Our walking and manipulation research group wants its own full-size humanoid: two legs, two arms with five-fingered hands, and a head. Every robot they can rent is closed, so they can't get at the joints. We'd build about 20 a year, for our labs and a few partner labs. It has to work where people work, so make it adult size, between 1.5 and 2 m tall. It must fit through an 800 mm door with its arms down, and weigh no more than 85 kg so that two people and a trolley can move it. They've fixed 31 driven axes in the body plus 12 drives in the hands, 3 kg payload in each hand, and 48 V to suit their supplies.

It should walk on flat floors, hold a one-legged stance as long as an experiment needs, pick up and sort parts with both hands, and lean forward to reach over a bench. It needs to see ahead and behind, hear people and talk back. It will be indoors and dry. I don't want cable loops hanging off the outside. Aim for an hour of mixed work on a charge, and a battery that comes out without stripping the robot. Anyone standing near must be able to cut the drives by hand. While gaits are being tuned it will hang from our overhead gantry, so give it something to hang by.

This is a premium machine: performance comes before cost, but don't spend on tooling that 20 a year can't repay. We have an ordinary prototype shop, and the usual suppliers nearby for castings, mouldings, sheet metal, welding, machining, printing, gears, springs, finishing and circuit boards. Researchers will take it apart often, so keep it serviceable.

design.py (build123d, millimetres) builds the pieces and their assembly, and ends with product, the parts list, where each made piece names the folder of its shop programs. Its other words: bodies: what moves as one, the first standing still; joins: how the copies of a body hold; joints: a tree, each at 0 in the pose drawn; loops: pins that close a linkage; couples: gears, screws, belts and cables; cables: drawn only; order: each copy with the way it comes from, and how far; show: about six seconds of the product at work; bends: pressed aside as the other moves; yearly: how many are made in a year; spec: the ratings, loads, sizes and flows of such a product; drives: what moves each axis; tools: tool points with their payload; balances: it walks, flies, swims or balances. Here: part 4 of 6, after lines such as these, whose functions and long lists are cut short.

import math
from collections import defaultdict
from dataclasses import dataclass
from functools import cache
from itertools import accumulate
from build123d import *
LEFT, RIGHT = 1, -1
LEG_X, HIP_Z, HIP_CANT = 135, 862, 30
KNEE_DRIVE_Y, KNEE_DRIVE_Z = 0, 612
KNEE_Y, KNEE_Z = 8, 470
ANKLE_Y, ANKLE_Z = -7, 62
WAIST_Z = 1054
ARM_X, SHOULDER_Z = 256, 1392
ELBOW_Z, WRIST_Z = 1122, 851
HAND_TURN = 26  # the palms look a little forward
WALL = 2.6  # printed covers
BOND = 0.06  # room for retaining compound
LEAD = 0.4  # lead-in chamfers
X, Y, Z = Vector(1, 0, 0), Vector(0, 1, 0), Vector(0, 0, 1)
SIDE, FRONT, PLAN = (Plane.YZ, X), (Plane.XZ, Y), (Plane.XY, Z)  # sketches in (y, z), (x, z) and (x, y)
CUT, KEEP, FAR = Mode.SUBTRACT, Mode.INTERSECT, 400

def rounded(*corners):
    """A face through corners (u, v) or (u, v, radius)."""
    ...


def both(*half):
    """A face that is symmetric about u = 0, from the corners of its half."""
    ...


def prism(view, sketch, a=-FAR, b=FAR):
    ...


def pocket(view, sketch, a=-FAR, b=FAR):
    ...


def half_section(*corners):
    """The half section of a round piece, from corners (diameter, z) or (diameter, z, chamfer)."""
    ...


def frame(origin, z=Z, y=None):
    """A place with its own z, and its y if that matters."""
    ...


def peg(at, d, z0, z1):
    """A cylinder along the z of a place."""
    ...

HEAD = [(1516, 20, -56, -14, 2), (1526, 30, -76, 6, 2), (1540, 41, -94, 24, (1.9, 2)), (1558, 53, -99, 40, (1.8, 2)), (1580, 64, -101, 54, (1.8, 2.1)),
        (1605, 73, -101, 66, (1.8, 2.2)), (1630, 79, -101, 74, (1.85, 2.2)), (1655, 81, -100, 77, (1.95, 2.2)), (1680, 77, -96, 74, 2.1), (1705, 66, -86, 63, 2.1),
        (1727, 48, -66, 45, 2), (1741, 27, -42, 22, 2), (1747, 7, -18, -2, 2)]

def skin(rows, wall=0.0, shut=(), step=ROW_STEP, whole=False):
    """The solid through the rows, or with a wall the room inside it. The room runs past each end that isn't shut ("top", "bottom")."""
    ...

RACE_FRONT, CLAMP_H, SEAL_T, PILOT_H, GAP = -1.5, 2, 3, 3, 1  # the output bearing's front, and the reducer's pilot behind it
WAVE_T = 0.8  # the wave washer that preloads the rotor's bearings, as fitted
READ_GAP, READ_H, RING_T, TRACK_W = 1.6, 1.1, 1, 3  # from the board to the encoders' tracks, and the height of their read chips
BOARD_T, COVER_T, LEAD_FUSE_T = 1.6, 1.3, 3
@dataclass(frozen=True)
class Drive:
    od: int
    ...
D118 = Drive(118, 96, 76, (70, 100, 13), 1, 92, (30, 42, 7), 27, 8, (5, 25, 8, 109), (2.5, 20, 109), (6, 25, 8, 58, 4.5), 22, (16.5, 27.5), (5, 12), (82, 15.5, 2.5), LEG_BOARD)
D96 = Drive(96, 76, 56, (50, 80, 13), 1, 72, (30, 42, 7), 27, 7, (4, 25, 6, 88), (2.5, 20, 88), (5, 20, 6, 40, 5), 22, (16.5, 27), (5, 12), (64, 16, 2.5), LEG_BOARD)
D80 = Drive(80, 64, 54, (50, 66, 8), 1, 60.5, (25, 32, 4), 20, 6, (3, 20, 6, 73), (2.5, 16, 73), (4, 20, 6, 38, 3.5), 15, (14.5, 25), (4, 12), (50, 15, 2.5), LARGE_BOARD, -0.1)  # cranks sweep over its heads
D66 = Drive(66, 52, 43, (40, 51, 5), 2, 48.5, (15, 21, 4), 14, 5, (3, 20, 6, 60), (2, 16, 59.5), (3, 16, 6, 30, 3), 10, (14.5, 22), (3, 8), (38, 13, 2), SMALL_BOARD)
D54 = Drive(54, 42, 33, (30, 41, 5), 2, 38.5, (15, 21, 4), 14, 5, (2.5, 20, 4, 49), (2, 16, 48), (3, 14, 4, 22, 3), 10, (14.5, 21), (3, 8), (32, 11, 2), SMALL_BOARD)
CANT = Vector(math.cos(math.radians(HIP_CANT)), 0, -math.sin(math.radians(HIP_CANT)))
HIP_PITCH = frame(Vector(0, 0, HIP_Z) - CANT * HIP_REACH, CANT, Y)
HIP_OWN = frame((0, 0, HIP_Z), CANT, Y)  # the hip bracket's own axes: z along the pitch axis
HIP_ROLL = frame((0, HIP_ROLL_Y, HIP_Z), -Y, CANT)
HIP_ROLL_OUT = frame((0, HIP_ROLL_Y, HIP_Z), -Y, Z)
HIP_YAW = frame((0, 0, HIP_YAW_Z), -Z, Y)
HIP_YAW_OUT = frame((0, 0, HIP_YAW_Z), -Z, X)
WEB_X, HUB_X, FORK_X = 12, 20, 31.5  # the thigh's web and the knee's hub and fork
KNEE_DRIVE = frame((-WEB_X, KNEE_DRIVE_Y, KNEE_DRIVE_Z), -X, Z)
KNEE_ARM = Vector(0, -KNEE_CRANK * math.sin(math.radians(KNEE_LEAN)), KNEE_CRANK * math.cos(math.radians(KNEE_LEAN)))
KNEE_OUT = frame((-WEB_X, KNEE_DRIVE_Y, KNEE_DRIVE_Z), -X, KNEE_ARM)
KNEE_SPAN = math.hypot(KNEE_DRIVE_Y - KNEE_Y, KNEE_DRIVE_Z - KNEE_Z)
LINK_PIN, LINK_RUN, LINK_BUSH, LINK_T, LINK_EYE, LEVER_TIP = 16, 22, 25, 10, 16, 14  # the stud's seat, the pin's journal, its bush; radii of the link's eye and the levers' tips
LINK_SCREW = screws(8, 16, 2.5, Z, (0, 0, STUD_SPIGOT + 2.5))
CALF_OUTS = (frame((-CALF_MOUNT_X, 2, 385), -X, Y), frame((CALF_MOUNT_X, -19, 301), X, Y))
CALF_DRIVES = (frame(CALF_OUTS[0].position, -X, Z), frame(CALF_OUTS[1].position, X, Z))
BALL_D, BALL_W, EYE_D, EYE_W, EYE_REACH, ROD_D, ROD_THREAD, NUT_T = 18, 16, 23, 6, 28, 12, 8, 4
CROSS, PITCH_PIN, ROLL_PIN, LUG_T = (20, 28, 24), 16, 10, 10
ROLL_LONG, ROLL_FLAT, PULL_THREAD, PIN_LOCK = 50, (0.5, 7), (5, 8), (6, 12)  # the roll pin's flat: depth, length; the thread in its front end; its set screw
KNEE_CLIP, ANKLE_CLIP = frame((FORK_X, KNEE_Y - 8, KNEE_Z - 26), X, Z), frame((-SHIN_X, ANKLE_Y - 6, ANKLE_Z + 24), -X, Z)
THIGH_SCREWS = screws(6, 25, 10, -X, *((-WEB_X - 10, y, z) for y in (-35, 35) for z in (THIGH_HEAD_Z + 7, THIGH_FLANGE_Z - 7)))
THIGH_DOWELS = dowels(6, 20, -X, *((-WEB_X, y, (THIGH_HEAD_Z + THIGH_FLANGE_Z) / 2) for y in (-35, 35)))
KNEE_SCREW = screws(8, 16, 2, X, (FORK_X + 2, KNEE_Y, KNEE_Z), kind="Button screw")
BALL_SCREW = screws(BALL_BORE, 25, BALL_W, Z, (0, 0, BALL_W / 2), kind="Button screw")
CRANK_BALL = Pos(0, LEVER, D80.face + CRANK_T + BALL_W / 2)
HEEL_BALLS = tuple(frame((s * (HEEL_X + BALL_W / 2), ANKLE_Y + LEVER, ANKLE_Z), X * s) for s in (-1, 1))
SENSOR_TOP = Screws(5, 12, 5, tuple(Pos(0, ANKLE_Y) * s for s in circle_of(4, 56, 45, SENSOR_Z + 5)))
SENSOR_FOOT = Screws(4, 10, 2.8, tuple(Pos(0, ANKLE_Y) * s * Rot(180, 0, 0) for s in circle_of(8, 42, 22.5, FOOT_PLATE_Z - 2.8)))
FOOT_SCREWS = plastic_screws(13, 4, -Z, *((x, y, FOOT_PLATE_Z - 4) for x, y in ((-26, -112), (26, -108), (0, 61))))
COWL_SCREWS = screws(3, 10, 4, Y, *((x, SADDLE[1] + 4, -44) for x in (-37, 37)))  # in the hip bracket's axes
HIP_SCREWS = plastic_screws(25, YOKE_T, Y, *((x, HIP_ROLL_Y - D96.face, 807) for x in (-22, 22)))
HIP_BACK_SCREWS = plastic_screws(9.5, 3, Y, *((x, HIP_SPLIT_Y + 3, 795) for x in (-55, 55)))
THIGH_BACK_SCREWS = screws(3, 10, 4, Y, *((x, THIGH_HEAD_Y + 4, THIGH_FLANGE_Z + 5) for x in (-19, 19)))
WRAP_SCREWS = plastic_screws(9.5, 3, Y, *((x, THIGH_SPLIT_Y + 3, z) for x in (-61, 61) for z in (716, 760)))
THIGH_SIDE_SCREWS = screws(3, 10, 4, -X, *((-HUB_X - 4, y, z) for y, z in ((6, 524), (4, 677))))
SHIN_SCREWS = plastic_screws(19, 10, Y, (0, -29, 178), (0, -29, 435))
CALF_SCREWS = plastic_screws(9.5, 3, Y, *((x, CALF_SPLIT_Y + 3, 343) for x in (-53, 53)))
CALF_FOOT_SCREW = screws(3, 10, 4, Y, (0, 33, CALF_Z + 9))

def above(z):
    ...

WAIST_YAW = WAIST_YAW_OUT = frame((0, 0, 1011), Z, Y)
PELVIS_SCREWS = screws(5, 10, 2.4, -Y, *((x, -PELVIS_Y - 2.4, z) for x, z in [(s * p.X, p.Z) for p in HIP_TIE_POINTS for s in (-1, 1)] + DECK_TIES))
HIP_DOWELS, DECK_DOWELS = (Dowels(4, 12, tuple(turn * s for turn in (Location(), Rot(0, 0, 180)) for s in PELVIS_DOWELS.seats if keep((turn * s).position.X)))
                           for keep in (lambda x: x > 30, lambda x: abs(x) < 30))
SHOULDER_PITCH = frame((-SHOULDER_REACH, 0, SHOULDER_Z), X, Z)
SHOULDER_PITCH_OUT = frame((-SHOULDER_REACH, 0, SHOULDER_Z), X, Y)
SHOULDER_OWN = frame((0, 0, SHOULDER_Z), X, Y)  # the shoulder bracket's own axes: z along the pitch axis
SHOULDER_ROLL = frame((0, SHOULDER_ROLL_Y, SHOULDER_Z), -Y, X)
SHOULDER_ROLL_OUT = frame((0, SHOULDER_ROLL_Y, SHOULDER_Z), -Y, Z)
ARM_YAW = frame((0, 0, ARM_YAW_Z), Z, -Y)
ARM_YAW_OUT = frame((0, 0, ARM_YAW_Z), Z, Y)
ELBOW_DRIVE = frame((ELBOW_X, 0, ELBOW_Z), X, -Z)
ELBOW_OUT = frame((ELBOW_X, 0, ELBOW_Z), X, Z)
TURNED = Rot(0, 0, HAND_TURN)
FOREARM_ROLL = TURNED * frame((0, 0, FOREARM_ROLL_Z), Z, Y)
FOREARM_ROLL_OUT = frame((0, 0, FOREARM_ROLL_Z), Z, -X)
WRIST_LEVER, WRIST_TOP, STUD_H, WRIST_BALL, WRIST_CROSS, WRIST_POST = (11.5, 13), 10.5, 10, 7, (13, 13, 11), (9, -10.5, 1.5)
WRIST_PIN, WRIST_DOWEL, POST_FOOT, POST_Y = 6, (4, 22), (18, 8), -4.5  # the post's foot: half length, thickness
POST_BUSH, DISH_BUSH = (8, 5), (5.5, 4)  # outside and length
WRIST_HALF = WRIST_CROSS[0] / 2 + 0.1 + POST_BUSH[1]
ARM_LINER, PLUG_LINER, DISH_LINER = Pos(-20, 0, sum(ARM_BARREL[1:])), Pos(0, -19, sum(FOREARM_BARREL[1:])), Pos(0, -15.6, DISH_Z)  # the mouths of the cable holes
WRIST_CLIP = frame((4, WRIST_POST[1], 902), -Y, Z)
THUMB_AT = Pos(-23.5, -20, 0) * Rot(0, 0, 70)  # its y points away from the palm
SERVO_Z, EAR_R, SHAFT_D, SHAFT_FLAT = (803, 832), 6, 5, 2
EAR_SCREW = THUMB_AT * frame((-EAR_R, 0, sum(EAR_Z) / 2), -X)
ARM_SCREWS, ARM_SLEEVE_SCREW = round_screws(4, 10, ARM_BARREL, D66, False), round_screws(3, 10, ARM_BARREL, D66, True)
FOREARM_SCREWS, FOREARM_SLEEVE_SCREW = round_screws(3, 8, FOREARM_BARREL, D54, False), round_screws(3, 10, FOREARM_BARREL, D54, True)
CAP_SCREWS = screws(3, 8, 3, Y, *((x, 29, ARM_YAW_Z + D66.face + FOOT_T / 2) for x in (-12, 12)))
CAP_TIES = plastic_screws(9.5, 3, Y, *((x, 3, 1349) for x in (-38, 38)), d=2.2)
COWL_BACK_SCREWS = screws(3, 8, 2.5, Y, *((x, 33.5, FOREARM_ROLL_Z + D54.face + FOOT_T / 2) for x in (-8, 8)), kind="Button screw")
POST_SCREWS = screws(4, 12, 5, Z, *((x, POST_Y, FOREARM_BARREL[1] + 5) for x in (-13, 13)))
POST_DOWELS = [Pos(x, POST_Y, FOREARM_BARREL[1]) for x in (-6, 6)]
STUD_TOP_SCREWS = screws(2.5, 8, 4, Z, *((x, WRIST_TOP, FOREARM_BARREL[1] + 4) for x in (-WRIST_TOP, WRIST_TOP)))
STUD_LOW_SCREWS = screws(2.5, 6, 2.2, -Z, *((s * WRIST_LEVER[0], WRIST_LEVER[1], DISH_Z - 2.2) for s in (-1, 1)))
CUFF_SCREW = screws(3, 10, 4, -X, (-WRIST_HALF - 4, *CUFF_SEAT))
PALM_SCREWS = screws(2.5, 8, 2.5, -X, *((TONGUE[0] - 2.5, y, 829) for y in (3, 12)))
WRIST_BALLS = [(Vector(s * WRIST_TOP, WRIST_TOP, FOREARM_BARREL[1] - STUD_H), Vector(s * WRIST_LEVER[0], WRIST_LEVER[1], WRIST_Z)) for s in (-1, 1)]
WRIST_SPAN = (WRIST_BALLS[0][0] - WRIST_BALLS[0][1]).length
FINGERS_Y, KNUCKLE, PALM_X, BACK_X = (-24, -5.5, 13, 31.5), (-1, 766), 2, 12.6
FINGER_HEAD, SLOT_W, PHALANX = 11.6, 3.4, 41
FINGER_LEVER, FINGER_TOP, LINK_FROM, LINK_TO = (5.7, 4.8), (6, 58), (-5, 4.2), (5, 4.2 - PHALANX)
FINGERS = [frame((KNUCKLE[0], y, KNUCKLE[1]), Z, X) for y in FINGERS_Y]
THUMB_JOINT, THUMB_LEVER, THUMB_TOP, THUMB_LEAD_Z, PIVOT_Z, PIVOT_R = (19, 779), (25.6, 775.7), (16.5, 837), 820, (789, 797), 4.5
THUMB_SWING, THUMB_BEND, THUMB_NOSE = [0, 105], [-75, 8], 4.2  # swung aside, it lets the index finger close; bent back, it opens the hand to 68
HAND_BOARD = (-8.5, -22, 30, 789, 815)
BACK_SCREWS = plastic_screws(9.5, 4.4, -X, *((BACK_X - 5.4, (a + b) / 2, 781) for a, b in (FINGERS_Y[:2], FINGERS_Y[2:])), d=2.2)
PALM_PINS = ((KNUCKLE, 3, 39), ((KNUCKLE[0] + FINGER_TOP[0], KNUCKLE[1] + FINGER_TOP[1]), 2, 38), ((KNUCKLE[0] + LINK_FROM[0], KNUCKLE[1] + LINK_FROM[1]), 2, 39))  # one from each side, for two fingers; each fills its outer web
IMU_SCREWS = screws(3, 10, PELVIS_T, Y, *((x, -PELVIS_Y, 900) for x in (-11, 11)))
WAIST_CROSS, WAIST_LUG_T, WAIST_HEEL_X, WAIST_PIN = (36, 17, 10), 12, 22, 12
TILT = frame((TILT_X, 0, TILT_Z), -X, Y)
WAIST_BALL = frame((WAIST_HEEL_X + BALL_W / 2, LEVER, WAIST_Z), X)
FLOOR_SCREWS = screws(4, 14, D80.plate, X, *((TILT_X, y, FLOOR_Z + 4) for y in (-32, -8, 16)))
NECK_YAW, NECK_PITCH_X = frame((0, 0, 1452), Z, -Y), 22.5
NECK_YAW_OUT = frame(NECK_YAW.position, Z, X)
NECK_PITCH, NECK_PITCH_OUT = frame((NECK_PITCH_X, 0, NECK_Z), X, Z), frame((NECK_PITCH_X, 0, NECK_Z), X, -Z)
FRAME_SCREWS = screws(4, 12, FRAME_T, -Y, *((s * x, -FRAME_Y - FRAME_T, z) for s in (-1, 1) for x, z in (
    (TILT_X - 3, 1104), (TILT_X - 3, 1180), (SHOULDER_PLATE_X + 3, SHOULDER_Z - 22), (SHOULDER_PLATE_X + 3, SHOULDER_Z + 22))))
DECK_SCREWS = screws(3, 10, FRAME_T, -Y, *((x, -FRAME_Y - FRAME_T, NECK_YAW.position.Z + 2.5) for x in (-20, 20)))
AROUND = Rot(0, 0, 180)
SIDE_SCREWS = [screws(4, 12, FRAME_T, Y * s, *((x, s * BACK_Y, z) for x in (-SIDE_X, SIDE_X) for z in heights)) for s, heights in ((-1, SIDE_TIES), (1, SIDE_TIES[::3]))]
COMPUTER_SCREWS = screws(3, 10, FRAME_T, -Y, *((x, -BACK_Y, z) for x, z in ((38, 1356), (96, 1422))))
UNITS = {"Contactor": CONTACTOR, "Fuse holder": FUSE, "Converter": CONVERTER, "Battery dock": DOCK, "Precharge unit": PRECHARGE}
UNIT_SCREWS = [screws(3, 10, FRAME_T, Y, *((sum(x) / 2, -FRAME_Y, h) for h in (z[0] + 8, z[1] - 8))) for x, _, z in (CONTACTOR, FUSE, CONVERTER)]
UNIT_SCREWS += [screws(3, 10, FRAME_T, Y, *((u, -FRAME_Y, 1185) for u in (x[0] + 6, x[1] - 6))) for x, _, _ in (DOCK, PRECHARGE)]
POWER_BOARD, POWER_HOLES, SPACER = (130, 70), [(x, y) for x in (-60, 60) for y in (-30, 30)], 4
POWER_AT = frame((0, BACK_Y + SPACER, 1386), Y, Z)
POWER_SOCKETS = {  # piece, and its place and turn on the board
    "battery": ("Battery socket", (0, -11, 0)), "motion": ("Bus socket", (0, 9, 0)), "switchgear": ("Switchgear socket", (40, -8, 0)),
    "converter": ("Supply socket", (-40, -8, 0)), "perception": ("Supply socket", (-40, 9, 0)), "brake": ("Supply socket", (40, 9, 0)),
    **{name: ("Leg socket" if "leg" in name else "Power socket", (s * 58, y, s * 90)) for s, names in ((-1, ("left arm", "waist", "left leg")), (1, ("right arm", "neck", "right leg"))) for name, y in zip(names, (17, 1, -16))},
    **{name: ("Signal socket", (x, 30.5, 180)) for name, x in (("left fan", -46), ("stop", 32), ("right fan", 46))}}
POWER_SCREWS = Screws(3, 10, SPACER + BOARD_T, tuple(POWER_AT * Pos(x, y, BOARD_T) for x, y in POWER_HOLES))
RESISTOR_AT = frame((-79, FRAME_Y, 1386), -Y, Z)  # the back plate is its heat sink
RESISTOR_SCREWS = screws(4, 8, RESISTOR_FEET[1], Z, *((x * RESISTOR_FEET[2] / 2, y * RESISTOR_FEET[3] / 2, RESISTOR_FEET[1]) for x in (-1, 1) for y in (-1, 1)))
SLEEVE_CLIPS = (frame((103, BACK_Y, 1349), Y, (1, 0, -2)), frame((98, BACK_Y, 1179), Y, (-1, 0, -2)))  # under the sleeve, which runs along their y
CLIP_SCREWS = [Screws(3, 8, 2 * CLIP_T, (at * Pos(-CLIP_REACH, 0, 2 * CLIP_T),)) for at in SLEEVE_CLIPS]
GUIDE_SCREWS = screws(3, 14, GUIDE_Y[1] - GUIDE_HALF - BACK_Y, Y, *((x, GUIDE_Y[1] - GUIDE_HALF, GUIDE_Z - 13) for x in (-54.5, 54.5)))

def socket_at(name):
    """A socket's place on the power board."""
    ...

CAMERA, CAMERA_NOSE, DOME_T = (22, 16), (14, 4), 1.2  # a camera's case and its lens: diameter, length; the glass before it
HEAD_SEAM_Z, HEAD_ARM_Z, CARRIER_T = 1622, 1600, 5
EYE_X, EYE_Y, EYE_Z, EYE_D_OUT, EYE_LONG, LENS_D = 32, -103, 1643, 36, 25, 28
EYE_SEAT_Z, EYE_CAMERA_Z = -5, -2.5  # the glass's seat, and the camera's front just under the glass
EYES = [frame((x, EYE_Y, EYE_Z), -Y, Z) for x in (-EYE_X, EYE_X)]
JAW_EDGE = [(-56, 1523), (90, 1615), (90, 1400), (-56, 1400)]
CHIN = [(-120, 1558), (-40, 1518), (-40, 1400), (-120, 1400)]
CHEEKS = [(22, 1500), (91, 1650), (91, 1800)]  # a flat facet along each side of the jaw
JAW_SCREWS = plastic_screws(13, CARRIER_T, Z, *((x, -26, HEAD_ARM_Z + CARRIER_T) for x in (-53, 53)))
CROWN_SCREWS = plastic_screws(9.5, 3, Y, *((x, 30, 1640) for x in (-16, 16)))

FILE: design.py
@cache
def head_shell():
    cheeks = lambda inset: prism(FRONT, both(*((x - inset, z) for x, z in CHEEKS)))
    with BuildPart() as shell:
        add(skin(HEAD, step=10) & cheeks(0))
        pocket(SIDE, rounded(*CHIN))
        add((skin(HEAD, WALL, ("top", "bottom"), step=10) & cheeks(WALL + 0.3)).cut(Pos(0, 0, WALL + 0.3) * prism(SIDE, rounded(*CHIN)), *JAW_SCREWS.posts(8, 60), *CROWN_SCREWS.bosses(9), *(peg(eye, EYE_D_OUT + 5, -EYE_LONG, 0) for eye in EYES)), mode=CUT)
        pocket(SIDE, rounded(*JAW_EDGE))
        add([peg(eye, EYE_D_OUT + BOND, -EYE_LONG - 1, 9) for eye in EYES] + JAW_SCREWS.threads() + CROWN_SCREWS.holes(60), mode=CUT)
        add([peg(frame((x, 60, 1665), Y), 2, -5, 30) for x in (-12, -4, 4, 12)], mode=CUT)  # for the microphones
    return shell.part


def make_head_cover(crown):
    with BuildPart() as cover:
        add(head_shell())
        add(above(HEAD_SEAM_Z), mode=KEEP if crown else CUT)
    return cover.part


def make_eye_barrel():
    """The glass is bonded in from the front and the camera from behind, each against the web between them."""
    case, nose, stop = CAMERA[0] + 0.1, CAMERA_NOSE[0] + 0.5, EYE_CAMERA_Z - CAMERA_NOSE[1]
    with BuildPart() as barrel:
        revolve(half_section((LENS_D + 0.1, 0, 0.6), (EYE_D_OUT, 0, 1.2), (EYE_D_OUT, -EYE_LONG, LEAD), (case, -EYE_LONG, LEAD), (case, stop), (nose, stop), (nose, EYE_SEAT_Z), (LENS_D + 0.1, EYE_SEAT_Z)), Axis.Z)
    return barrel.part


# ---------------------------------------------------------------- where every copy goes, and in which order
PLACES, BODIES, SCREWS = defaultdict(list), defaultdict(list), {}
JOINS, JOINTS, LOOPS, COUPLES, DRIVES, TOOLS, ORDER = [], [], [], [], [], [], []
STEPS = [ORDER]


class Aside:
    """What is built aside as a group, to be put in as one."""

    def __init__(self, name):
        self.name = name

    def __enter__(self):
        STEPS.append([])
        return "@" + self.name

    def __exit__(self, *_):
        ORDER.append({"group": self.name, "steps": STEPS.pop()})


def join(how, copy, *others):
    JOINS.extend([copy, other, how] for other in others)


def axis_of(at):
    return Plane(at).z_dir


@dataclass(frozen=True)
class Limb:
    """Takes places and ways as drawn for the left side, and lays them on its own side."""
    side: int = LEFT
    base: Location = None
    prefix: str = ""

    def name(self, name):
        return name[1:] if name[0] == "/" else self.prefix + name

    def way(self, v):
        v = Vector(v)
        v = (self.base * Pos(v)).position - self.base.position if self.base else v
        return Vector(v.X * self.side, v.Y, v.Z)

    def point(self, p):
        p = ((self.base or Location()) * Pos(Vector(p))).position
        return Vector(p.X * self.side, p.Y, p.Z)

    def place(self, at):
        own = Plane(at)
        return Location(Plane(self.point(own.origin), self.way(own.x_dir) * self.side, self.way(own.z_dir)))

    def within(self, at):
        return Limb(self.side, (self.base or Location()) * at, self.prefix)

    def rigid(self, at):
        """For a unit that both sides take as it is."""
        return Limb(LEFT, self.place(at), self.prefix)

    def fit(self, piece, body, at=Location(), handed=False, turned=False):
        """One more copy. handed: each side has a piece of its own; turned: the right side takes it back to front."""
        piece += (" left" if self.side == LEFT else " right") * handed
        PLACES[piece].append(self.place(at) * Rot(0, 0, 180 * (turned and self.side == RIGHT)))
        BODIES[self.name(body)].append(f"{piece}-{len(PLACES[piece])}")
        return BODIES[self.name(body)][-1]

    def put(self, copies, *moves):
        """The next step; moves lead from its place outward."""
        step = {"put": [copies] if isinstance(copies, str) else list(copies)}
        if len(moves) == 1:
            step |= {"from": self.way(moves[0]).normalized(), "travel": round(Vector(moves[0]).length)}
        elif moves:
            step["path"] = [self.way(m) for m in moves]
        STEPS[-1].append(step)
        return copies

    def add(self, piece, body, *moves, at=Location(), **how):
        return self.put(self.fit(piece, body, at, **how), *moves)

    def screw(self, these, body, travel=0):
        SCREWS[these.name] = (these.kind, these.d, these.length)
        ways = defaultdict(list)
        for seat in these.seats:
            ways[tuple(round(v, 6) for v in axis_of(seat))].append(self.fit(these.name, body, seat))
        for way, copies in ways.items():
            self.put(copies, Vector(way) * (these.length + 8 + travel))

    def bolt(self, ball, body):
        self.screw(BALL_SCREW.at(ball), body)

    def dowel(self, these, body, holder):
        for seat in these.seats:
            join("press", holder, self.add(these.name, body, axis_of(seat) * (2 * these.length), at=seat * Pos(0, 0, -these.length / 2)))

    def bearing(self, name, outer_body, inner_body, at, move):
        return self.put([self.fit(f"{name} outer ring", outer_body, at), self.fit(f"{name} inner ring", inner_body, at)], move)

    def joint(self, name, on, moves, at, axis, limits=None, kind="hinge", **more):
        axis = self.way(axis) * (1 if kind == "slide" else self.side)
        JOINTS.append({"name": self.name(name), "type": kind, "on": self.name(on), "moves": self.name(moves), "at": self.point(at), "axis": axis, **({"range": limits} if limits else {}), **more})

    def loop(self, a, b, at, axis=None):
        LOOPS.append({"between": [self.name(a), self.name(b)], "at": self.point(at), **({"axis": self.way(axis)} if axis else {"type": "ball"})})

    def drive(self, joint, by, rated, peak, speed):
        DRIVES.append({"joint": self.name(joint), "by": by, "rated": rated, "peak": peak, "speed": speed, "brake": False})

    def differential(self, first, second):
        """Two motors move two joints together: alike for the first, against each other for the second."""
        for mine, other in ((first, second), (second, first)):
            next(drive for drive in DRIVES if drive["joint"] == self.name(mine))["with"] = self.name(other)


@dataclass(frozen=True)
class Gearing:
    size: Drive
    cycloidal: bool  # one stage: as many lobes on each disc as the ratio, and one pin more in the ring
    ratio: int

    @property
    def name(self):
        return f"Cycloidal reducer {self.size.od} i{self.ratio}" if self.cycloidal else f"Strain wave reducer {self.size.od}"


C118, C96, C96_ROLL, C80 = Gearing(D118, True, 59), Gearing(D96, True, 59), Gearing(D96, True, 85), Gearing(D80, True, 36)
W80, W66, W54 = Gearing(D80, False, 100), Gearing(D66, False, 100), Gearing(D54, False, 100)
SOCKETS, PLUGS = {}, {}  # each drive's place, size, and its fixed and its turning body; its two sockets


def build_drive(limb, joint, g, at, fixed, turning, out=None):
    """Builds a drive aside. Gives the group, and its stator and rotor."""
    s, rotor, here, there = g.size, f"{joint} rotor", limb.rigid(at), limb.rigid(out or at)
    n, ball, board, tracks = s.od, f"Ball bearing {s.ball[0]}x{s.ball[1]}", Pos(0, 0, s.back_z) * Rot(0, 180, 0), Pos(0, 0, s.back_z + READ_GAP)
    with Aside(limb.name(rotor)) as rotor_group:  # pressed together in the open, with the shaft's end on the table
        shaft = here.add(f"Rotor shaft {n}", rotor)
        cam = here.add(f"{g.name} input", rotor, Z * 30, at=Pos(0, 0, 0.5 - s.gear))
        front = here.bearing(ball, turning, rotor, Pos(0, 0, s.gear_z), Z * 20)
        rear = here.bearing(ball, fixed, rotor, Pos(0, 0, s.ball_z), Z * -30)
    with Aside(limb.name(f"{joint} carrier")) as carrier_group:
        carrier = there.add(f"{g.name} output", turning)
        there.dowel(s.carrier_dowels, turning, carrier)
        inner_seal = there.add(f"Inner seal {s.neck}", turning, Z * -25, at=Pos(0, 0, s.washer_z + WAVE_T))
    with Aside(limb.name(f"{joint} gear ring")) as gear_group:
        gear = here.add(f"{g.name} ring", fixed)
        here.dowel(s.ring_dowels, fixed, gear)
    with Aside(limb.name(f"{joint} housing")) as housing_group:
        housing = here.add(f"Housing {n}", fixed)
        stator = here.add(f"Stator {n}", fixed, Z * -35)
    with Aside(limb.name(f"{joint} drive")) as group:
        ring = here.add(f"Seal ring {n}", fixed)
        for row in range(1, s.rows + 1):
            here.bearing(f"Crossed roller {n}", fixed, turning, Pos(0, 0, RACE_FRONT - row * s.cross[2]), Z * -20)
        here.put(carrier_group, Z * -25)
        flange = there.add(f"Output flange {n}", turning, Z * 65)
        dowel = there.add(f"Dowel {s.dowel[0]}x{s.dowel[1]}", turning, Z * 15, at=s.dowel_at * Pos(0, 0, 1))
        seal = here.add(f"Lip seal {n}", fixed, Z * 15, at=Pos(0, 0, s.plate - 1 - SEAL_T))
        there.add(f"Wave washer {s.ball[1]}", turning, Z * -50, at=Pos(0, 0, s.washer_z))
        here.put(rotor_group, Z * -50)
        here.put(gear_group, Z * -45)
        magnets = here.add(f"Rotor {n}", rotor, Z * -25)
        here.put(housing_group, Z * -35)
        here.screw(s.tie_screws, fixed, 5)
        shield = here.add(f"Shield {n}", fixed, Z * -15)
        fast = here.add(f"Motor encoder ring {s.ball[0]}", rotor, Z * -10, at=tracks)
        slow = here.add(f"Output encoder ring {s.tube}", turning, Z * -10, at=tracks)
        pcb = here.add(f"Driver board {s.board.d}", fixed, Z * -10, at=board)
        sockets = here.put([here.fit(f"Drive socket {s.board.d}", fixed, board * Pos(0, y, BOARD_T)) for y in s.board.sockets], Z * -10)
        here.add(f"Drive cover {s.board.d}", fixed, Z * -15, at=Pos(0, 0, s.back_z))
        here.screw(s.board.screws.at(Pos(0, 0, s.back_z)), fixed)
    join("press", housing, shield)
    join("press", ring, seal)
    join("press", flange, carrier, dowel)
    join("press", carrier, inner_seal)
    join("press", shaft, cam, front[1], rear[1])
    join("glue", carrier, front[0])
    join("glue", gear, rear[0])
    join("glue", housing, stator)
    join("glue", shaft, magnets, fast)
    join("glue", flange, slow)
    join("solder", pcb, *sockets)
    limb.joint(rotor, fixed, rotor, (at * Pos(0, 0, s.ball_z + s.ball[2] / 2)).position, axis_of(at))
    COUPLES.append({"follows": limb.name(rotor), "drive": limb.name(joint), "ratio": -g.ratio, "between": [cam, carrier], "unit": True})
    SOCKETS[limb.name(joint)], PLUGS[limb.name(joint)] = (limb.place(at), s, limb.name(fixed), limb.name(turning)), sockets
    return group, [stator, magnets]


def lead_fuse_at(s, socket=0):
    return Pos(0, s.board.sockets[socket], s.back_z - BOARD_T - s.board.socket[2]) * Rot(0, 180, 0)


def fuse_lead(limb, joint, amps=3, socket=0):
    """Where a chain goes on with thinner leads or lighter plugs, a fuse sits on the back of that plug."""
    at, s, fixed, _ = SOCKETS[limb.name(joint)]
    join("solder", PLUGS[limb.name(joint)][socket], Limb(LEFT, at).add(f"Lead fuse {amps} A", fixed, Z * -8, at=lead_fuse_at(s, socket)))


def mount_drive(limb, joint, g, at, fixed, turning, out=None, moves=None):
    """Builds a drive, and screws it into its bracket from behind."""
    group, motor = build_drive(limb, joint, g, at, fixed, turning, out)
    limb.put(group, *(moves or [axis_of(at) * -90]))
    limb.screw(g.size.mount_screws.at(at), fixed)
    return motor


def build_rod(limb, name, piece, crank, anchor, top, foot):
    """A rod with its ends, from the ball on a crank to the ball on its anchor."""
    along = foot.position - top.position
    line = Location(Plane(top.position, Y.cross(along), along))
    way, far = along.normalized(), line * Pos(0, 0, along.length) * Rot(180, 0, 0)
    with Aside(limb.name(name)) as group:
        limb.add(piece, name, at=line)
        for end, ball, body, out in ((line, top, crank, -way), (far, foot, anchor, way)):
            limb.add("Lock nut", name, out * 25, at=end * Pos(0, 0, EYE_REACH))
            limb.put([limb.fit("Rod end", name, end), limb.fit("Rod end ball", body, ball)], out * 20)
    limb.joint(name, crank, name, top.position, axis_of(top), kind="ball")
    limb.loop(name, anchor, foot.position)
    return group


def span_of(drive, ball):
    return ((drive * CRANK_BALL).position - ball.position).length


def build_foot(leg):
    with Aside(leg.name("foot")) as foot:
        plate = leg.add("Foot plate", "foot", handed=True)
        leg.add("Force sensor", "foot", Z * 30)
        leg.screw(SENSOR_FOOT, "foot")
        block = leg.add("Ankle block", "foot", Z * 30)
        leg.screw(SENSOR_TOP, "foot", 20)
        for y in (CROSS[1] / 2 + 0.1, -CROSS[1] / 2 - 0.1 - LUG_T):
            join("press", block, leg.add("Roll bush", "foot", Y * -60, at=frame((0, ANKLE_Y + y, ANKLE_Z), Y)))
        leg.add("Foot cover", "foot", Z * 80, handed=True)
        leg.screw(FOOT_SCREWS, "foot")
        join("glue", plate, leg.add("Sole", "foot", Z * -15, handed=True))
    return foot


def build_shin(leg):
    foot, ankle, motors = build_foot(leg), Vector(0, ANKLE_Y, ANKLE_Z), []
    with Aside(leg.name("shin")) as group:
        shin = leg.add("Shin frame", "shin", handed=True)
        join("press", shin, leg.add("Link stud", "shin", X * 70, at=frame(Vector(-FORK_X, KNEE_Y, KNEE_Z) + KNEE_ARM, -X)))
        for s in (-1, 1):
            join("press", shin, leg.add("Pitch bush", "shin", X * (s * 15), at=frame(ankle + X * (s * (CROSS[0] / 2 + 0.1)), X * s)))
        join("glue", shin, leg.add("Cable clip 6", "shin", X * 15, at=KNEE_CLIP), leg.add("Cable clip 2.5", "shin", X * -15, at=ANKLE_CLIP))
        leg.add("Ankle cross", "ankle", Z * -40, at=Pos(ankle))
        leg.add("Pitch pin", "ankle", X * 45, at=frame(ankle, X, Y))
        leg.put(foot, Z * -50)
        leg.add("Roll pin", "ankle", Y * -60, at=frame(ankle, -Y, X))
        leg.add("Set screw M6x12", "ankle", X * 25, at=frame(ankle + X * (ROLL_PIN / 2 - ROLL_FLAT[0] + PIN_LOCK[1]), X))
        for name, seat, drive in zip(("upper", "lower"), CALF_DRIVES, CALF_OUTS):
            crank, out = f"{name} crank", axis_of(drive)
            motors.append(mount_drive(leg, crank, C80, seat, "shin", crank, drive))
            leg.add("Crank", crank, out * 20, at=drive)
            leg.screw(D80.out_screws.at(drive), crank)
            leg.joint(crank, "shin", crank, drive.position, out)
        fuse_lead(leg, "upper crank", 15, 1)
        fuse_lead(leg, "lower crank")
        for name, drive, ball in zip(("upper", "lower"), CALF_OUTS, HEEL_BALLS):
            leg.put(build_rod(leg, f"{name} rod", f"Ankle rod {name}", f"{name} crank", "foot", drive * CRANK_BALL, ball), axis_of(drive) * 50)
            leg.bolt(drive * CRANK_BALL, f"{name} crank")
            leg.bolt(ball, "foot")
    leg.joint("ankle pitch", "shin", "ankle", ankle, X, [-30, 45])
    leg.joint("ankle roll", "ankle", "foot", ankle, Y, [-25, 25])
    leg.drive("ankle pitch", motors[0], 50, 140, 300)
    leg.drive("ankle roll", motors[1], 33, 60, 300)
    leg.differential("ankle pitch", "ankle roll")  # each range in full, but not both at once
    return group


def build_lower_leg(leg):
    shin_group = build_shin(leg)
    knee, drive = Vector(0, KNEE_Y, KNEE_Z), Vector(0, KNEE_DRIVE_Y, KNEE_DRIVE_Z)
    with Aside(leg.name("lower leg")) as group:
        thigh = leg.add("Thigh frame", "thigh", handed=True)
        motor = mount_drive(leg, "knee crank", C118, KNEE_DRIVE, "thigh", "knee crank", KNEE_OUT)
        with Aside(leg.name("knee crank")) as crank:
            join("press", leg.add("Knee crank", "knee crank", at=KNEE_OUT), leg.add("Link stud", "knee crank", X * 20, at=frame(drive + KNEE_ARM - X * FORK_X, -X)))
        leg.put(crank, X * -20)
        leg.screw(D118.out_screws.at(KNEE_OUT), "knee crank")
        for s in (-1, 1):
            join("press", thigh, leg.bearing("Knee bearing", "thigh", "shin", frame(knee + X * (s * HUB_X), X * -s), X * (s * 25))[0])
            join("glue", thigh, leg.add("Thrust washer", "thigh", X * (s * 15), at=frame(knee + X * (s * HUB_X), X * s)))
        leg.put(shin_group, Z * -90)
        leg.add("Knee axle", "shin", X * -75, at=frame(knee, X))
        leg.add("Knee washer", "shin", X * 10, at=frame(knee + X * FORK_X, X))
        leg.screw(KNEE_SCREW, "shin")
        line = frame(knee + KNEE_ARM - X * (FORK_X + GAP), -X, drive - knee)
        with Aside(leg.name("knee link")) as link_group:
            link = leg.add("Knee link", "knee link", at=line)
            join("press", link, *leg.put([leg.fit("Link bush", "knee link", line * Pos(0, y)) for y in (0, KNEE_SPAN)], X * -15))
        leg.put(link_group, X * -30)
        for body, centre in (("shin", knee), ("knee crank", drive)):
            seat = frame(centre + KNEE_ARM - X * FORK_X, -X)
            leg.add("Link pin", body, X * -30, at=seat)
            leg.screw(LINK_SCREW.at(seat), body)
    leg.joint("knee", "thigh", "shin", knee, X, [0, 130])
    leg.joint("knee crank", "thigh", "knee crank", drive - X * WEB_X, X)
    leg.joint("knee link", "knee crank", "knee link", drive + KNEE_ARM - X * (FORK_X + GAP + LINK_T / 2), X)
    leg.loop("knee link", "shin", knee + KNEE_ARM - X * (FORK_X + GAP + LINK_T / 2), X)
    leg.drive("knee", motor, 100, 320, 500)  # 2.1 and 6.5 N m x 59 x 0.88, at 4900 rpm
    return group


def build_leg(leg, pitch_motor):
    leg.add("Hip bracket", "hip", CANT * 40, at=HIP_OWN)
    leg.screw(D118.out_screws.at(HIP_PITCH), "hip", 20)
    roll_motor = mount_drive(leg, "hip roll", C96_ROLL, HIP_ROLL, "hip", "hip yoke", HIP_ROLL_OUT, [Y * 110])
    leg.add("Hip cowl", "hip", CANT * 12, Y * 130, at=HIP_OWN, handed=True)
    leg.screw(COWL_SCREWS.at(HIP_OWN), "hip")
    with Aside(leg.name("hip yoke")) as yoke:
        leg.add("Hip yoke", "hip yoke")
        yaw_motor = mount_drive(leg, "hip yaw", C96, HIP_YAW, "hip yoke", "thigh", HIP_YAW_OUT, [Z * 170])
    leg.put(yoke, Y * -130)
    leg.screw(D96.out_screws.at(HIP_ROLL_OUT), "hip yoke")
    head = leg.add("Thigh head", "thigh", Z * -30, handed=True)
    leg.screw(D96.out_screws.at(HIP_YAW_OUT), "thigh")
    leg.put(build_lower_leg(leg), X * -1, Z * -60)
    leg.dowel(THIGH_DOWELS, "thigh", head)
    leg.screw(THIGH_SCREWS, "thigh")
    leg.add("Hip dome", "hip yoke", Y * -150)
    leg.screw(HIP_SCREWS, "hip yoke", 84)
    leg.add("Hip back", "hip yoke", Y * 40)
    leg.screw(HIP_BACK_SCREWS, "hip yoke", 20)
    with Aside(leg.name("thigh covers")) as covers:
        join("glue", leg.add("Thigh cover", "thigh", handed=True), leg.add("Thigh outer panel", "thigh", X * 40, handed=True))
    leg.put(covers, Y * -160)
    leg.add("Thigh wrap", "thigh", Y * 60)
    leg.screw(THIGH_BACK_SCREWS, "thigh", 30)
    leg.screw(WRAP_SCREWS, "thigh", 20)
    leg.add("Thigh inner panel", "thigh", X * -60, handed=True)
    leg.screw(THIGH_SIDE_SCREWS, "thigh", 30)
    with Aside(leg.name("shin covers")) as covers:
        join("glue", leg.add("Shin cover", "shin"), leg.add("Shin guard", "shin", Z * -20))
    leg.put(covers, Y * -200)
    leg.screw(SHIN_SCREWS, "shin", 50)
    leg.add("Calf cover", "shin", Y * 40)
    leg.screw(CALF_SCREWS, "shin", 10)
    leg.screw(CALF_FOOT_SCREW, "shin", 30)
    leg.joint("hip pitch", "/pelvis", "hip", HIP_PITCH.position, CANT, [-110, 35])
    leg.joint("hip roll", "hip", "hip yoke", HIP_ROLL.position, -Y, [-20, 45])
    leg.joint("hip yaw", "hip yoke", "thigh", HIP_YAW.position, -Z, [-45, 45])
    leg.drive("hip pitch", pitch_motor, 100, 300, 450)
    leg.drive("hip roll", roll_motor, 100, 180, 400)  # 1.4 N m x 85 x 0.88; standing on one leg takes 99 N m
    leg.drive("hip yaw", yaw_motor, 60, 100, 400)


TRUNK = Limb()
LEGS = [Limb(side, Pos(LEG_X, 0, 0), prefix) for side, prefix in ((LEFT, "left "), (RIGHT, "right "))]
ARMS = [Limb(side, Pos(ARM_X, 0, 0), prefix) for side, prefix in ((LEFT, "left "), (RIGHT, "right "))]


def build_pelvis():
    """Gives the motors of the hips' pitch and of the waist's yaw."""
    TRUNK.add("Pelvis plate", "pelvis")
    TRUNK.add("Inertial unit", "pelvis", Y * -15)
    TRUNK.screw(IMU_SCREWS, "pelvis")
    with Aside("waist deck") as deck:
        TRUNK.dowel(DECK_DOWELS, "pelvis", TRUNK.add("Waist deck", "pelvis"))
        yaw_motor = mount_drive(TRUNK, "waist yaw", C96, WAIST_YAW, "pelvis", "waist")
        fuse_lead(TRUNK, "waist yaw")
    motors = []
    for leg in LEGS:
        with Aside(leg.name("hip plate")) as group:
            leg.dowel(HIP_DOWELS.at(Pos(-LEG_X, 0, 0)), "/pelvis", leg.add("Hip plate", "/pelvis", at=HIP_PITCH))
            motors.append(mount_drive(leg, "hip pitch", C118, HIP_PITCH, "/pelvis", "hip"))
        leg.put(group, Y * 140)
    TRUNK.put(deck, Y * 140)
    TRUNK.screw(PELVIS_SCREWS, "pelvis")
    TRUNK.add("Pelvis plate", "pelvis", Y * 30, at=Rot(0, 0, 180))
    TRUNK.screw(PELVIS_SCREWS.at(Rot(0, 0, 180)), "pelvis")
    return motors, yaw_motor


def build_digit(hand, name, at, top, lever, fixed, moved, way):
    """A finger's actuator between its top pin and its lever; gives case and rod."""
    top, lever, across = (at * Pos(0, *top)).position, (at * Pos(0, *lever)).position, Plane(at).x_dir
    line = Location(Plane(top, across, lever - top))
    unit = [hand.fit("Finger actuator", f"{name} actuator", line), hand.fit("Finger actuator rod", f"{name} rod", line * Pos(0, 0, (lever - top).length))]
    hand.put(unit, way)
    hand.joint(f"{name} actuator", fixed, f"{name} actuator", top, across)
    hand.joint(f"{name} rod", f"{name} actuator", f"{name} rod", (line * Pos(0, 0, 36)).position, lever - top, kind="slide")
    hand.loop(f"{name} rod", moved, lever, across)
    return unit


def cross_pin(hand, at, point, d, length, body, holder):
    """A knurled pin along a finger's x, pressed into its holder."""
    across = Plane(at).x_dir
    join("press", holder, hand.add(f"Knurled pin {d}x{length}", body, across * 22, at=frame((at * Pos(-length / 2, *point)).position, across)))


def build_hand(hand):
    with Aside(hand.name("hand")) as group:
        palm = hand.add("Palm", "hand", handed=True)
        x, y0, y1, z0, z1 = HAND_BOARD
        hand.add("Hand board", "hand", X * 40, at=frame((x, (y0 + y1) / 2, (z0 + z1) / 2), X, Z))
        for name, at in zip(("index", "middle", "ring", "little"), FINGERS):
            a, b, across = (at * Pos(0, *LINK_FROM)).position, (at * Pos(0, *LINK_TO)).position, Plane(at).x_dir
            with Aside(hand.name(name)) as finger:
                tip = hand.add("Distal phalanx", f"{name} tip", at=at)
                hand.add("Finger link", f"{name} link", Z * 20, at=frame(a, across, b - a))
                cross_pin(hand, at, LINK_TO, 2, 8, f"{name} tip", tip)
                root = hand.add("Proximal phalanx", name, (a - b).normalized() * 55, at=at)
                cross_pin(hand, at, (0, -PHALANX), 3, 16, name, root)
                unit = build_digit(hand, name, at, FINGER_TOP, FINGER_LEVER, "hand", name, Z * 20)
                cross_pin(hand, at, FINGER_LEVER, 2, 10, name, root)
            hand.put(finger, X * 40)
            hand.joint(name, "hand", name, at.position, Y, [0, 80])
            hand.joint(f"{name} tip", name, f"{name} tip", (at * Pos(0, 0, -PHALANX)).position, Y)
            hand.joint(f"{name} link", "hand", f"{name} link", a, Y)
            hand.loop(f"{name} link", f"{name} tip", b, Y)
            hand.drive(name, unit, 0.5, 1, 120)
        for (x, z), d, length in PALM_PINS:
            for way in (Y, -Y):
                join("press", palm, hand.add(f"Knurled pin {d}x{length}", "hand", way * 45, at=frame(Vector(x, sum(FINGERS_Y) / 4, z) + way * 0.1, way)))
        hand.add("Hand back", "hand", X * 15, handed=True)
        hand.screw(BACK_SCREWS, "hand", 20)
        with Aside(hand.name("thumb")) as thumb_group:
            thumb = hand.add("Thumb", "thumb", at=THUMB_AT)
            servo = hand.put([hand.fit("Thumb servo", "thumb", THUMB_AT), hand.fit("Thumb servo shaft", "hand", THUMB_AT)], Z * 45)
            join("glue", thumb, servo[0])
            unit = build_digit(hand, "thumb", THUMB_AT, THUMB_TOP, THUMB_LEVER, "thumb", "thumb tip", ((THUMB_AT * Pos(0, *THUMB_LEVER)).position - (THUMB_AT * Pos(0, *THUMB_TOP)).position) * 1.3)
            cross_pin(hand, THUMB_AT, THUMB_TOP, 2, 16, "thumb", thumb)
            tip = hand.add("Thumb tip", "thumb tip", Z * -30, at=THUMB_AT)
            cross_pin(hand, THUMB_AT, THUMB_JOINT, 3, 16, "thumb", thumb)
            cross_pin(hand, THUMB_AT, THUMB_LEVER, 2, 10, "thumb tip", tip)
        join("press", palm, hand.add("Knurled pin 3x12", "hand", Z * -14, at=THUMB_AT * Pos(0, 0, PIVOT_Z[0])))
        hand.put(thumb_group, Z * 6, X * -60)
    hand.joint("thumb swing", "hand", "thumb", THUMB_AT.position + Z * SERVO_Z[1], Z, THUMB_SWING)
    hand.joint("thumb bend", "thumb", "thumb tip", (THUMB_AT * Pos(0, *THUMB_JOINT)).position, -Plane(THUMB_AT).x_dir, THUMB_BEND)
    hand.drive("thumb swing", servo, 0.5, 1, 120)
    hand.drive("thumb bend", unit, 0.5, 1, 120)
    return group


def build_wrist(fore):
    """The wrist post with its two actuators, built aside."""
    units = []
    with Aside(fore.name("wrist post")) as group:
        post = fore.add("Wrist post", "forearm", handed=True)
        join("press", post, *fore.put([fore.fit("Hard pin 3x8", "forearm", at * Pos(0, 0, -4)) for at in POST_DOWELS], Z * 10))
        for way in (X, -X):
            join("press", post, fore.add("Wrist post bush", "forearm", way * 10, at=frame(Z * WRIST_Z + way * (WRIST_HALF - POST_BUSH[1]), way)))
        join("glue", post, fore.add("Cable clip 2.5", "forearm", Y * -15, at=WRIST_CLIP))
        join("glue", fore.add("Wrist plug", "forearm", Z * 20), fore.add("Cable liner 12x14", "forearm", Z * 20, at=PLUG_LINER))
        fore.screw(POST_SCREWS, "forearm")
        for name, (top, low) in zip(("inner", "outer"), WRIST_BALLS):
            case, rod, line = f"wrist {name} actuator", f"wrist {name} rod", frame(top, low - top)
            units.append([fore.fit("Wrist actuator", case, line), fore.fit("Wrist actuator rod", rod, line)])
            fore.put([*units[-1], fore.fit("Ball stud", "forearm", frame(top, -Z)), fore.fit("Ball stud", "hand", Pos(low))], Y * 40)
            fore.joint(case, "forearm", case, top, low - top, kind="ball")
            fore.joint(rod, case, rod, (line * Pos(0, 0, WRIST_SPAN - 45)).position, low - top, kind="slide")
            fore.loop(rod, "hand", low)
        fore.screw(STUD_TOP_SCREWS, "forearm")
    return group, units

def build_arm(arm, pitch_motor):
    fore, wrist = arm.within(TURNED), Vector(0, 0, WRIST_Z)
    arm.add("Shoulder bracket", "shoulder", X * 40, at=SHOULDER_OWN)
    arm.screw(D80.out_screws.at(SHOULDER_PITCH_OUT), "shoulder", 110)
    roll_motor = mount_drive(arm, "shoulder roll", W80, SHOULDER_ROLL, "shoulder", "shoulder knuckle", SHOULDER_ROLL_OUT)
    with Aside(arm.name("arm")) as whole:
        arm.add("Arm barrel", "upper arm", at=ARM_YAW)
        yaw_motor = mount_drive(arm, "arm yaw", W66, ARM_YAW, "upper arm", "shoulder knuckle", ARM_YAW_OUT, [Z * -110])
        arm.add("Shoulder knuckle", "shoulder knuckle", Z * 20)
        arm.screw(D66.out_screws.at(ARM_YAW_OUT), "shoulder knuckle")
        arm.add("Arm sleeve", "upper arm", Z * -70)
        with Aside(arm.name("elbow bracket")) as bracket:
            join("glue", arm.add("Elbow bracket", "upper arm", handed=True), arm.add("Cable liner 12x18", "upper arm", Z * 25, at=ARM_LINER))
        arm.put(bracket, Z * -120)
        arm.screw(ARM_SCREWS, "upper arm")
        arm.screw(ARM_SLEEVE_SCREW, "upper arm")
        elbow_motor = mount_drive(arm, "elbow", W66, ELBOW_DRIVE, "upper arm", "elbow knuckle", ELBOW_OUT, [X * -70])
        with Aside(arm.name("forearm")) as forearm:
            arm.add("Forearm barrel", "forearm", at=FOREARM_ROLL)
            turn_motor = mount_drive(arm, "forearm roll", W54, FOREARM_ROLL, "forearm", "elbow knuckle", FOREARM_ROLL_OUT, [Z * -100])
            fuse_lead(arm, "forearm roll")
            arm.add("Elbow knuckle", "elbow knuckle", Z * 20, handed=True)
            arm.screw(D54.out_screws.at(FOREARM_ROLL_OUT), "elbow knuckle")
        arm.put(forearm, X * 80)
        arm.screw(D66.out_screws.at(ELBOW_OUT), "elbow knuckle")
        arm.add("Elbow cowl", "elbow knuckle", Z * -190)
        arm.screw(COWL_BACK_SCREWS, "elbow knuckle")
        fore.add("Forearm sleeve", "forearm", Z * -50)
        post, pushers = build_wrist(fore)
        fore.put(post, Z * -80)
        fore.screw(FOREARM_SCREWS, "forearm")
        fore.screw(FOREARM_SLEEVE_SCREW, "forearm")
        fore.add("Cuff", "forearm", Z * -115, handed=True)
        fore.screw(CUFF_SCREW, "forearm", 12)
        cross = fore.add("Wrist cross", "wrist", Z * -20, at=Pos(wrist))
        fore.add("Wrist pin", "wrist", X * 40, at=frame(wrist, X, Y))
        with Aside(arm.name("wrist dish")) as dish:
            flange = fore.add("Wrist dish", "hand", handed=True)
            for way in (Y, -Y):
                join("press", flange, fore.add("Wrist dish bush", "hand", way * 25, at=frame(wrist + way * (WRIST_CROSS[1] / 2 + 0.1), way)))
            join("glue", flange, fore.add("Cable liner 7x5", "hand", Z * 20, at=DISH_LINER))
        fore.put(dish, Z * -30)
        join("press", cross, fore.add("Dowel 4x22", "wrist", Y * -40, at=frame(wrist - Y * (WRIST_DOWEL[1] / 2), Y)))
        fore.screw(STUD_LOW_SCREWS, "hand")
        fore.put(build_hand(fore), Z * -30)
        fore.screw(PALM_SCREWS, "hand", 45)
        fore.add("Set screw M3x4", "hand", axis_of(EAR_SCREW) * 12, at=EAR_SCREW)
    arm.put(whole, Y * -150)
    arm.screw(D80.out_screws.at(SHOULDER_ROLL_OUT), "shoulder knuckle")
    arm.add("Shoulder cap back", "shoulder knuckle", Y * 70, handed=True)
    arm.screw(CAP_SCREWS, "shoulder knuckle", 20)
    arm.add("Shoulder cap front", "shoulder knuckle", Y * -70, handed=True)
    arm.screw(CAP_TIES, "shoulder knuckle", 20)
    arm.joint("shoulder pitch", "/torso", "shoulder", SHOULDER_PITCH.position, X, [-170, 60])
    arm.joint("shoulder roll", "shoulder", "shoulder knuckle", SHOULDER_ROLL.position, -Y, [-10, 150])
    arm.joint("arm yaw", "shoulder knuckle", "upper arm", ARM_YAW.position, Z, [-90, 90])
    arm.joint("elbow", "upper arm", "elbow knuckle", ELBOW_DRIVE.position, -X, [0, 130])
    arm.joint("forearm roll", "elbow knuckle", "forearm", FOREARM_ROLL.position, Z, [-90 - HAND_TURN, 90 - HAND_TURN])
    fore.joint("wrist pitch", "forearm", "wrist", wrist, X, [-45, 45])
    fore.joint("wrist deviation", "wrist", "hand", wrist, Y, [-45, 45])
    for joint, motor, *rating in (("shoulder pitch", pitch_motor, 50, 80, 200), ("shoulder roll", roll_motor, 50, 80, 200), ("arm yaw", yaw_motor, 24, 40, 240), ("elbow", elbow_motor, 24, 50, 240),
                                  ("forearm roll", turn_motor, 9, 20, 300), ("wrist pitch", pushers[0], 4, 8, 240), ("wrist deviation", pushers[1], 4, 8, 240)):
        arm.drive(joint, motor, *rating)
    arm.differential("wrist pitch", "wrist deviation")  # the actuators' stroke allows each range in full, but not both at once
    TOOLS.append({"on": f"Palm {arm.prefix.strip()}-1", "at": fore.point((-20, 0, KNUCKLE[1])), "payload_kg": 3})


HALVES = [Limb(side, None, prefix) for side, prefix in ((LEFT, "left "), (RIGHT, "right "))]


def build_torso(yaw_motor):
    """Gives the motors of the shoulders' pitch."""
    waist, tilt_motors, arm_motors, (cross_x, cross_y, _) = Vector(0, 0, WAIST_Z), [], [], WAIST_CROSS
    link = TRUNK.add("Waist link", "waist", Z * 20)
    TRUNK.screw(D96.out_screws.at(WAIST_YAW_OUT), "waist")
    for half in HALVES:
        join("press", link, half.add("Waist bush", "/waist", X * 20, at=frame(waist + X * (cross_x + 0.1), X)))
    with Aside("waist cross") as group:
        floor = TRUNK.add("Torso floor", "torso")
        for s in (-1, 1):
            join("press", floor, TRUNK.add("Roll bush", "torso", Y * (s * 15), at=frame(waist + Y * (s * (cross_y + 0.1)), Y * s)))
        cross = TRUNK.add("Waist cross", "waist cross", Z * -30, at=Pos(waist))
        for s in (-1, 1):
            join("press", cross, TRUNK.add("Dowel 10x20", "waist cross", Y * (s * 25), at=frame(waist + Y * (s * 8), Y * s)))
    TRUNK.put(group, Z * 40)
    for half in HALVES:
        join("press", cross, half.add("Dowel 12x30", "/waist cross", X * 35, at=frame(waist + X * 18, X)))
    for half in HALVES:
        with Aside(half.name("tilt plate")) as group:
            half.add("Tilt plate", "/torso", handed=True)
            tilt_motors.append(mount_drive(half, "waist crank", W80, TILT, "/torso", "waist crank"))
            half.add("Crank", "waist crank", X * -20, at=TILT)
            half.screw(D80.out_screws.at(TILT), "waist crank")
            half.put(build_rod(half, "waist rod", "Waist rod", "waist crank", "/waist", TILT * CRANK_BALL, WAIST_BALL), X * -30)
            half.bolt(TILT * CRANK_BALL, "waist crank")
        half.put(group, Y * 110)
        half.screw(FLOOR_SCREWS, "/torso", 50)
        half.bolt(WAIST_BALL, "/waist")
        half.joint("waist crank", "/torso", "waist crank", TILT.position, X)
    with Aside("front plate") as group:
        TRUNK.add("Front plate", "torso")
        for unit, these in zip(UNITS, UNIT_SCREWS):
            TRUNK.add(unit, "torso", Y * -20)
            TRUNK.screw(these, "torso")
        for half, unit in zip(HALVES, ("Perception computer", "Motion computer")):
            TRUNK.add(unit, "torso", Y * 20)
            half.screw(COMPUTER_SCREWS, "/torso")
            half.add("Side plate", "/torso", Y * 20, turned=True)
        TRUNK.screw(SIDE_SCREWS[0], "torso")
    TRUNK.put(group, Y * -70)
    for half, arm in zip(HALVES, ARMS):
        with Aside(arm.name("shoulder plate")) as group:
            half.add("Shoulder plate", "/torso", turned=True)
            arm_motors.append(mount_drive(arm, "shoulder pitch", W80, SHOULDER_PITCH, "/torso", "shoulder", SHOULDER_PITCH_OUT))
        arm.put(group, Y * 100)
    with Aside("neck deck") as group:
        TRUNK.add("Neck deck", "torso")
        neck_motor = mount_drive(TRUNK, "neck yaw", W54, NECK_YAW, "torso", "neck", NECK_YAW_OUT)
    TRUNK.put(group, Y * 100)
    with Aside("back plate") as back_plate:
        TRUNK.add("Back plate", "torso")
        TRUNK.add("Brake resistor", "torso", Y * -20, at=RESISTOR_AT)
        TRUNK.screw(RESISTOR_SCREWS.at(RESISTOR_AT), "torso", 15)
    for turn in (Location(), AROUND):
        if turn is AROUND:
            TRUNK.put(back_plate, Y * 55)
        TRUNK.screw(FRAME_SCREWS.at(turn), "torso")
        TRUNK.screw(DECK_SCREWS.at(turn), "torso")
    TRUNK.screw(SIDE_SCREWS[1], "torso")
    TRUNK.put([TRUNK.fit("Spacer", "torso", POWER_AT * Pos(x, y, -SPACER)) for x, y in POWER_HOLES], Y * 10)
    with Aside("power board") as group:
        board = TRUNK.add("Power board", "torso", at=POWER_AT)
        for name, (piece, _) in POWER_SOCKETS.items():
            join("solder", board, TRUNK.add(piece, "torso", axis_of(socket_at(name)) * 15, at=socket_at(name)))
    TRUNK.put(group, Y * 35)
    TRUNK.screw(POWER_SCREWS, "torso")
    TRUNK.add("Cable guide", "torso", Y * 60)
    TRUNK.screw(GUIDE_SCREWS, "torso", 10)
    for half in HALVES:
        for at, these in zip(SLEEVE_CLIPS, CLIP_SCREWS):
            half.add("Sleeve clip", "/torso", Y * 20, at=at, turned=True)
            half.screw(these, "/torso")
    TRUNK.joint("waist yaw", "pelvis", "waist", WAIST_YAW.position, Z, [-90, 90])
    TRUNK.joint("waist pitch", "waist", "waist cross", waist, X, [-15, 40])
    TRUNK.joint("waist roll", "waist cross", "torso", waist, Y, [-20, 20])
    TRUNK.joint("neck yaw", "torso", "neck", NECK_YAW.position, Z, [-70, 70])
    for joint, motor, *rating in (("waist yaw", yaw_motor, 60, 100, 180), ("waist pitch", tilt_motors[0], 100, 150, 180), ("waist roll", tilt_motors[1], 71, 114, 180), ("neck yaw", neck_motor, 6, 6, 200)):
        TRUNK.drive(joint, motor, *rating)
    TRUNK.differential("waist pitch", "waist roll")
    return arm_motors


def build_neck():
    TRUNK.add("Neck bracket", "neck", Z * 20)
    TRUNK.screw(D54.out_screws.at(NECK_YAW_OUT), "neck")
    motor = mount_drive(TRUNK, "neck pitch", W54, NECK_PITCH, "neck", "head", NECK_PITCH_OUT)
    TRUNK.add("Head arm", "head", X * 70)
    TRUNK.screw(D54.out_screws.at(NECK_PITCH_OUT), "head")
    TRUNK.joint("neck pitch", "neck", "head", NECK_PITCH.position, X, [-30, 40])
    TRUNK.drive("neck pitch", motor, 6, 6, 200)
    TRUNK.add("Neck cover", "torso", Z * 150)
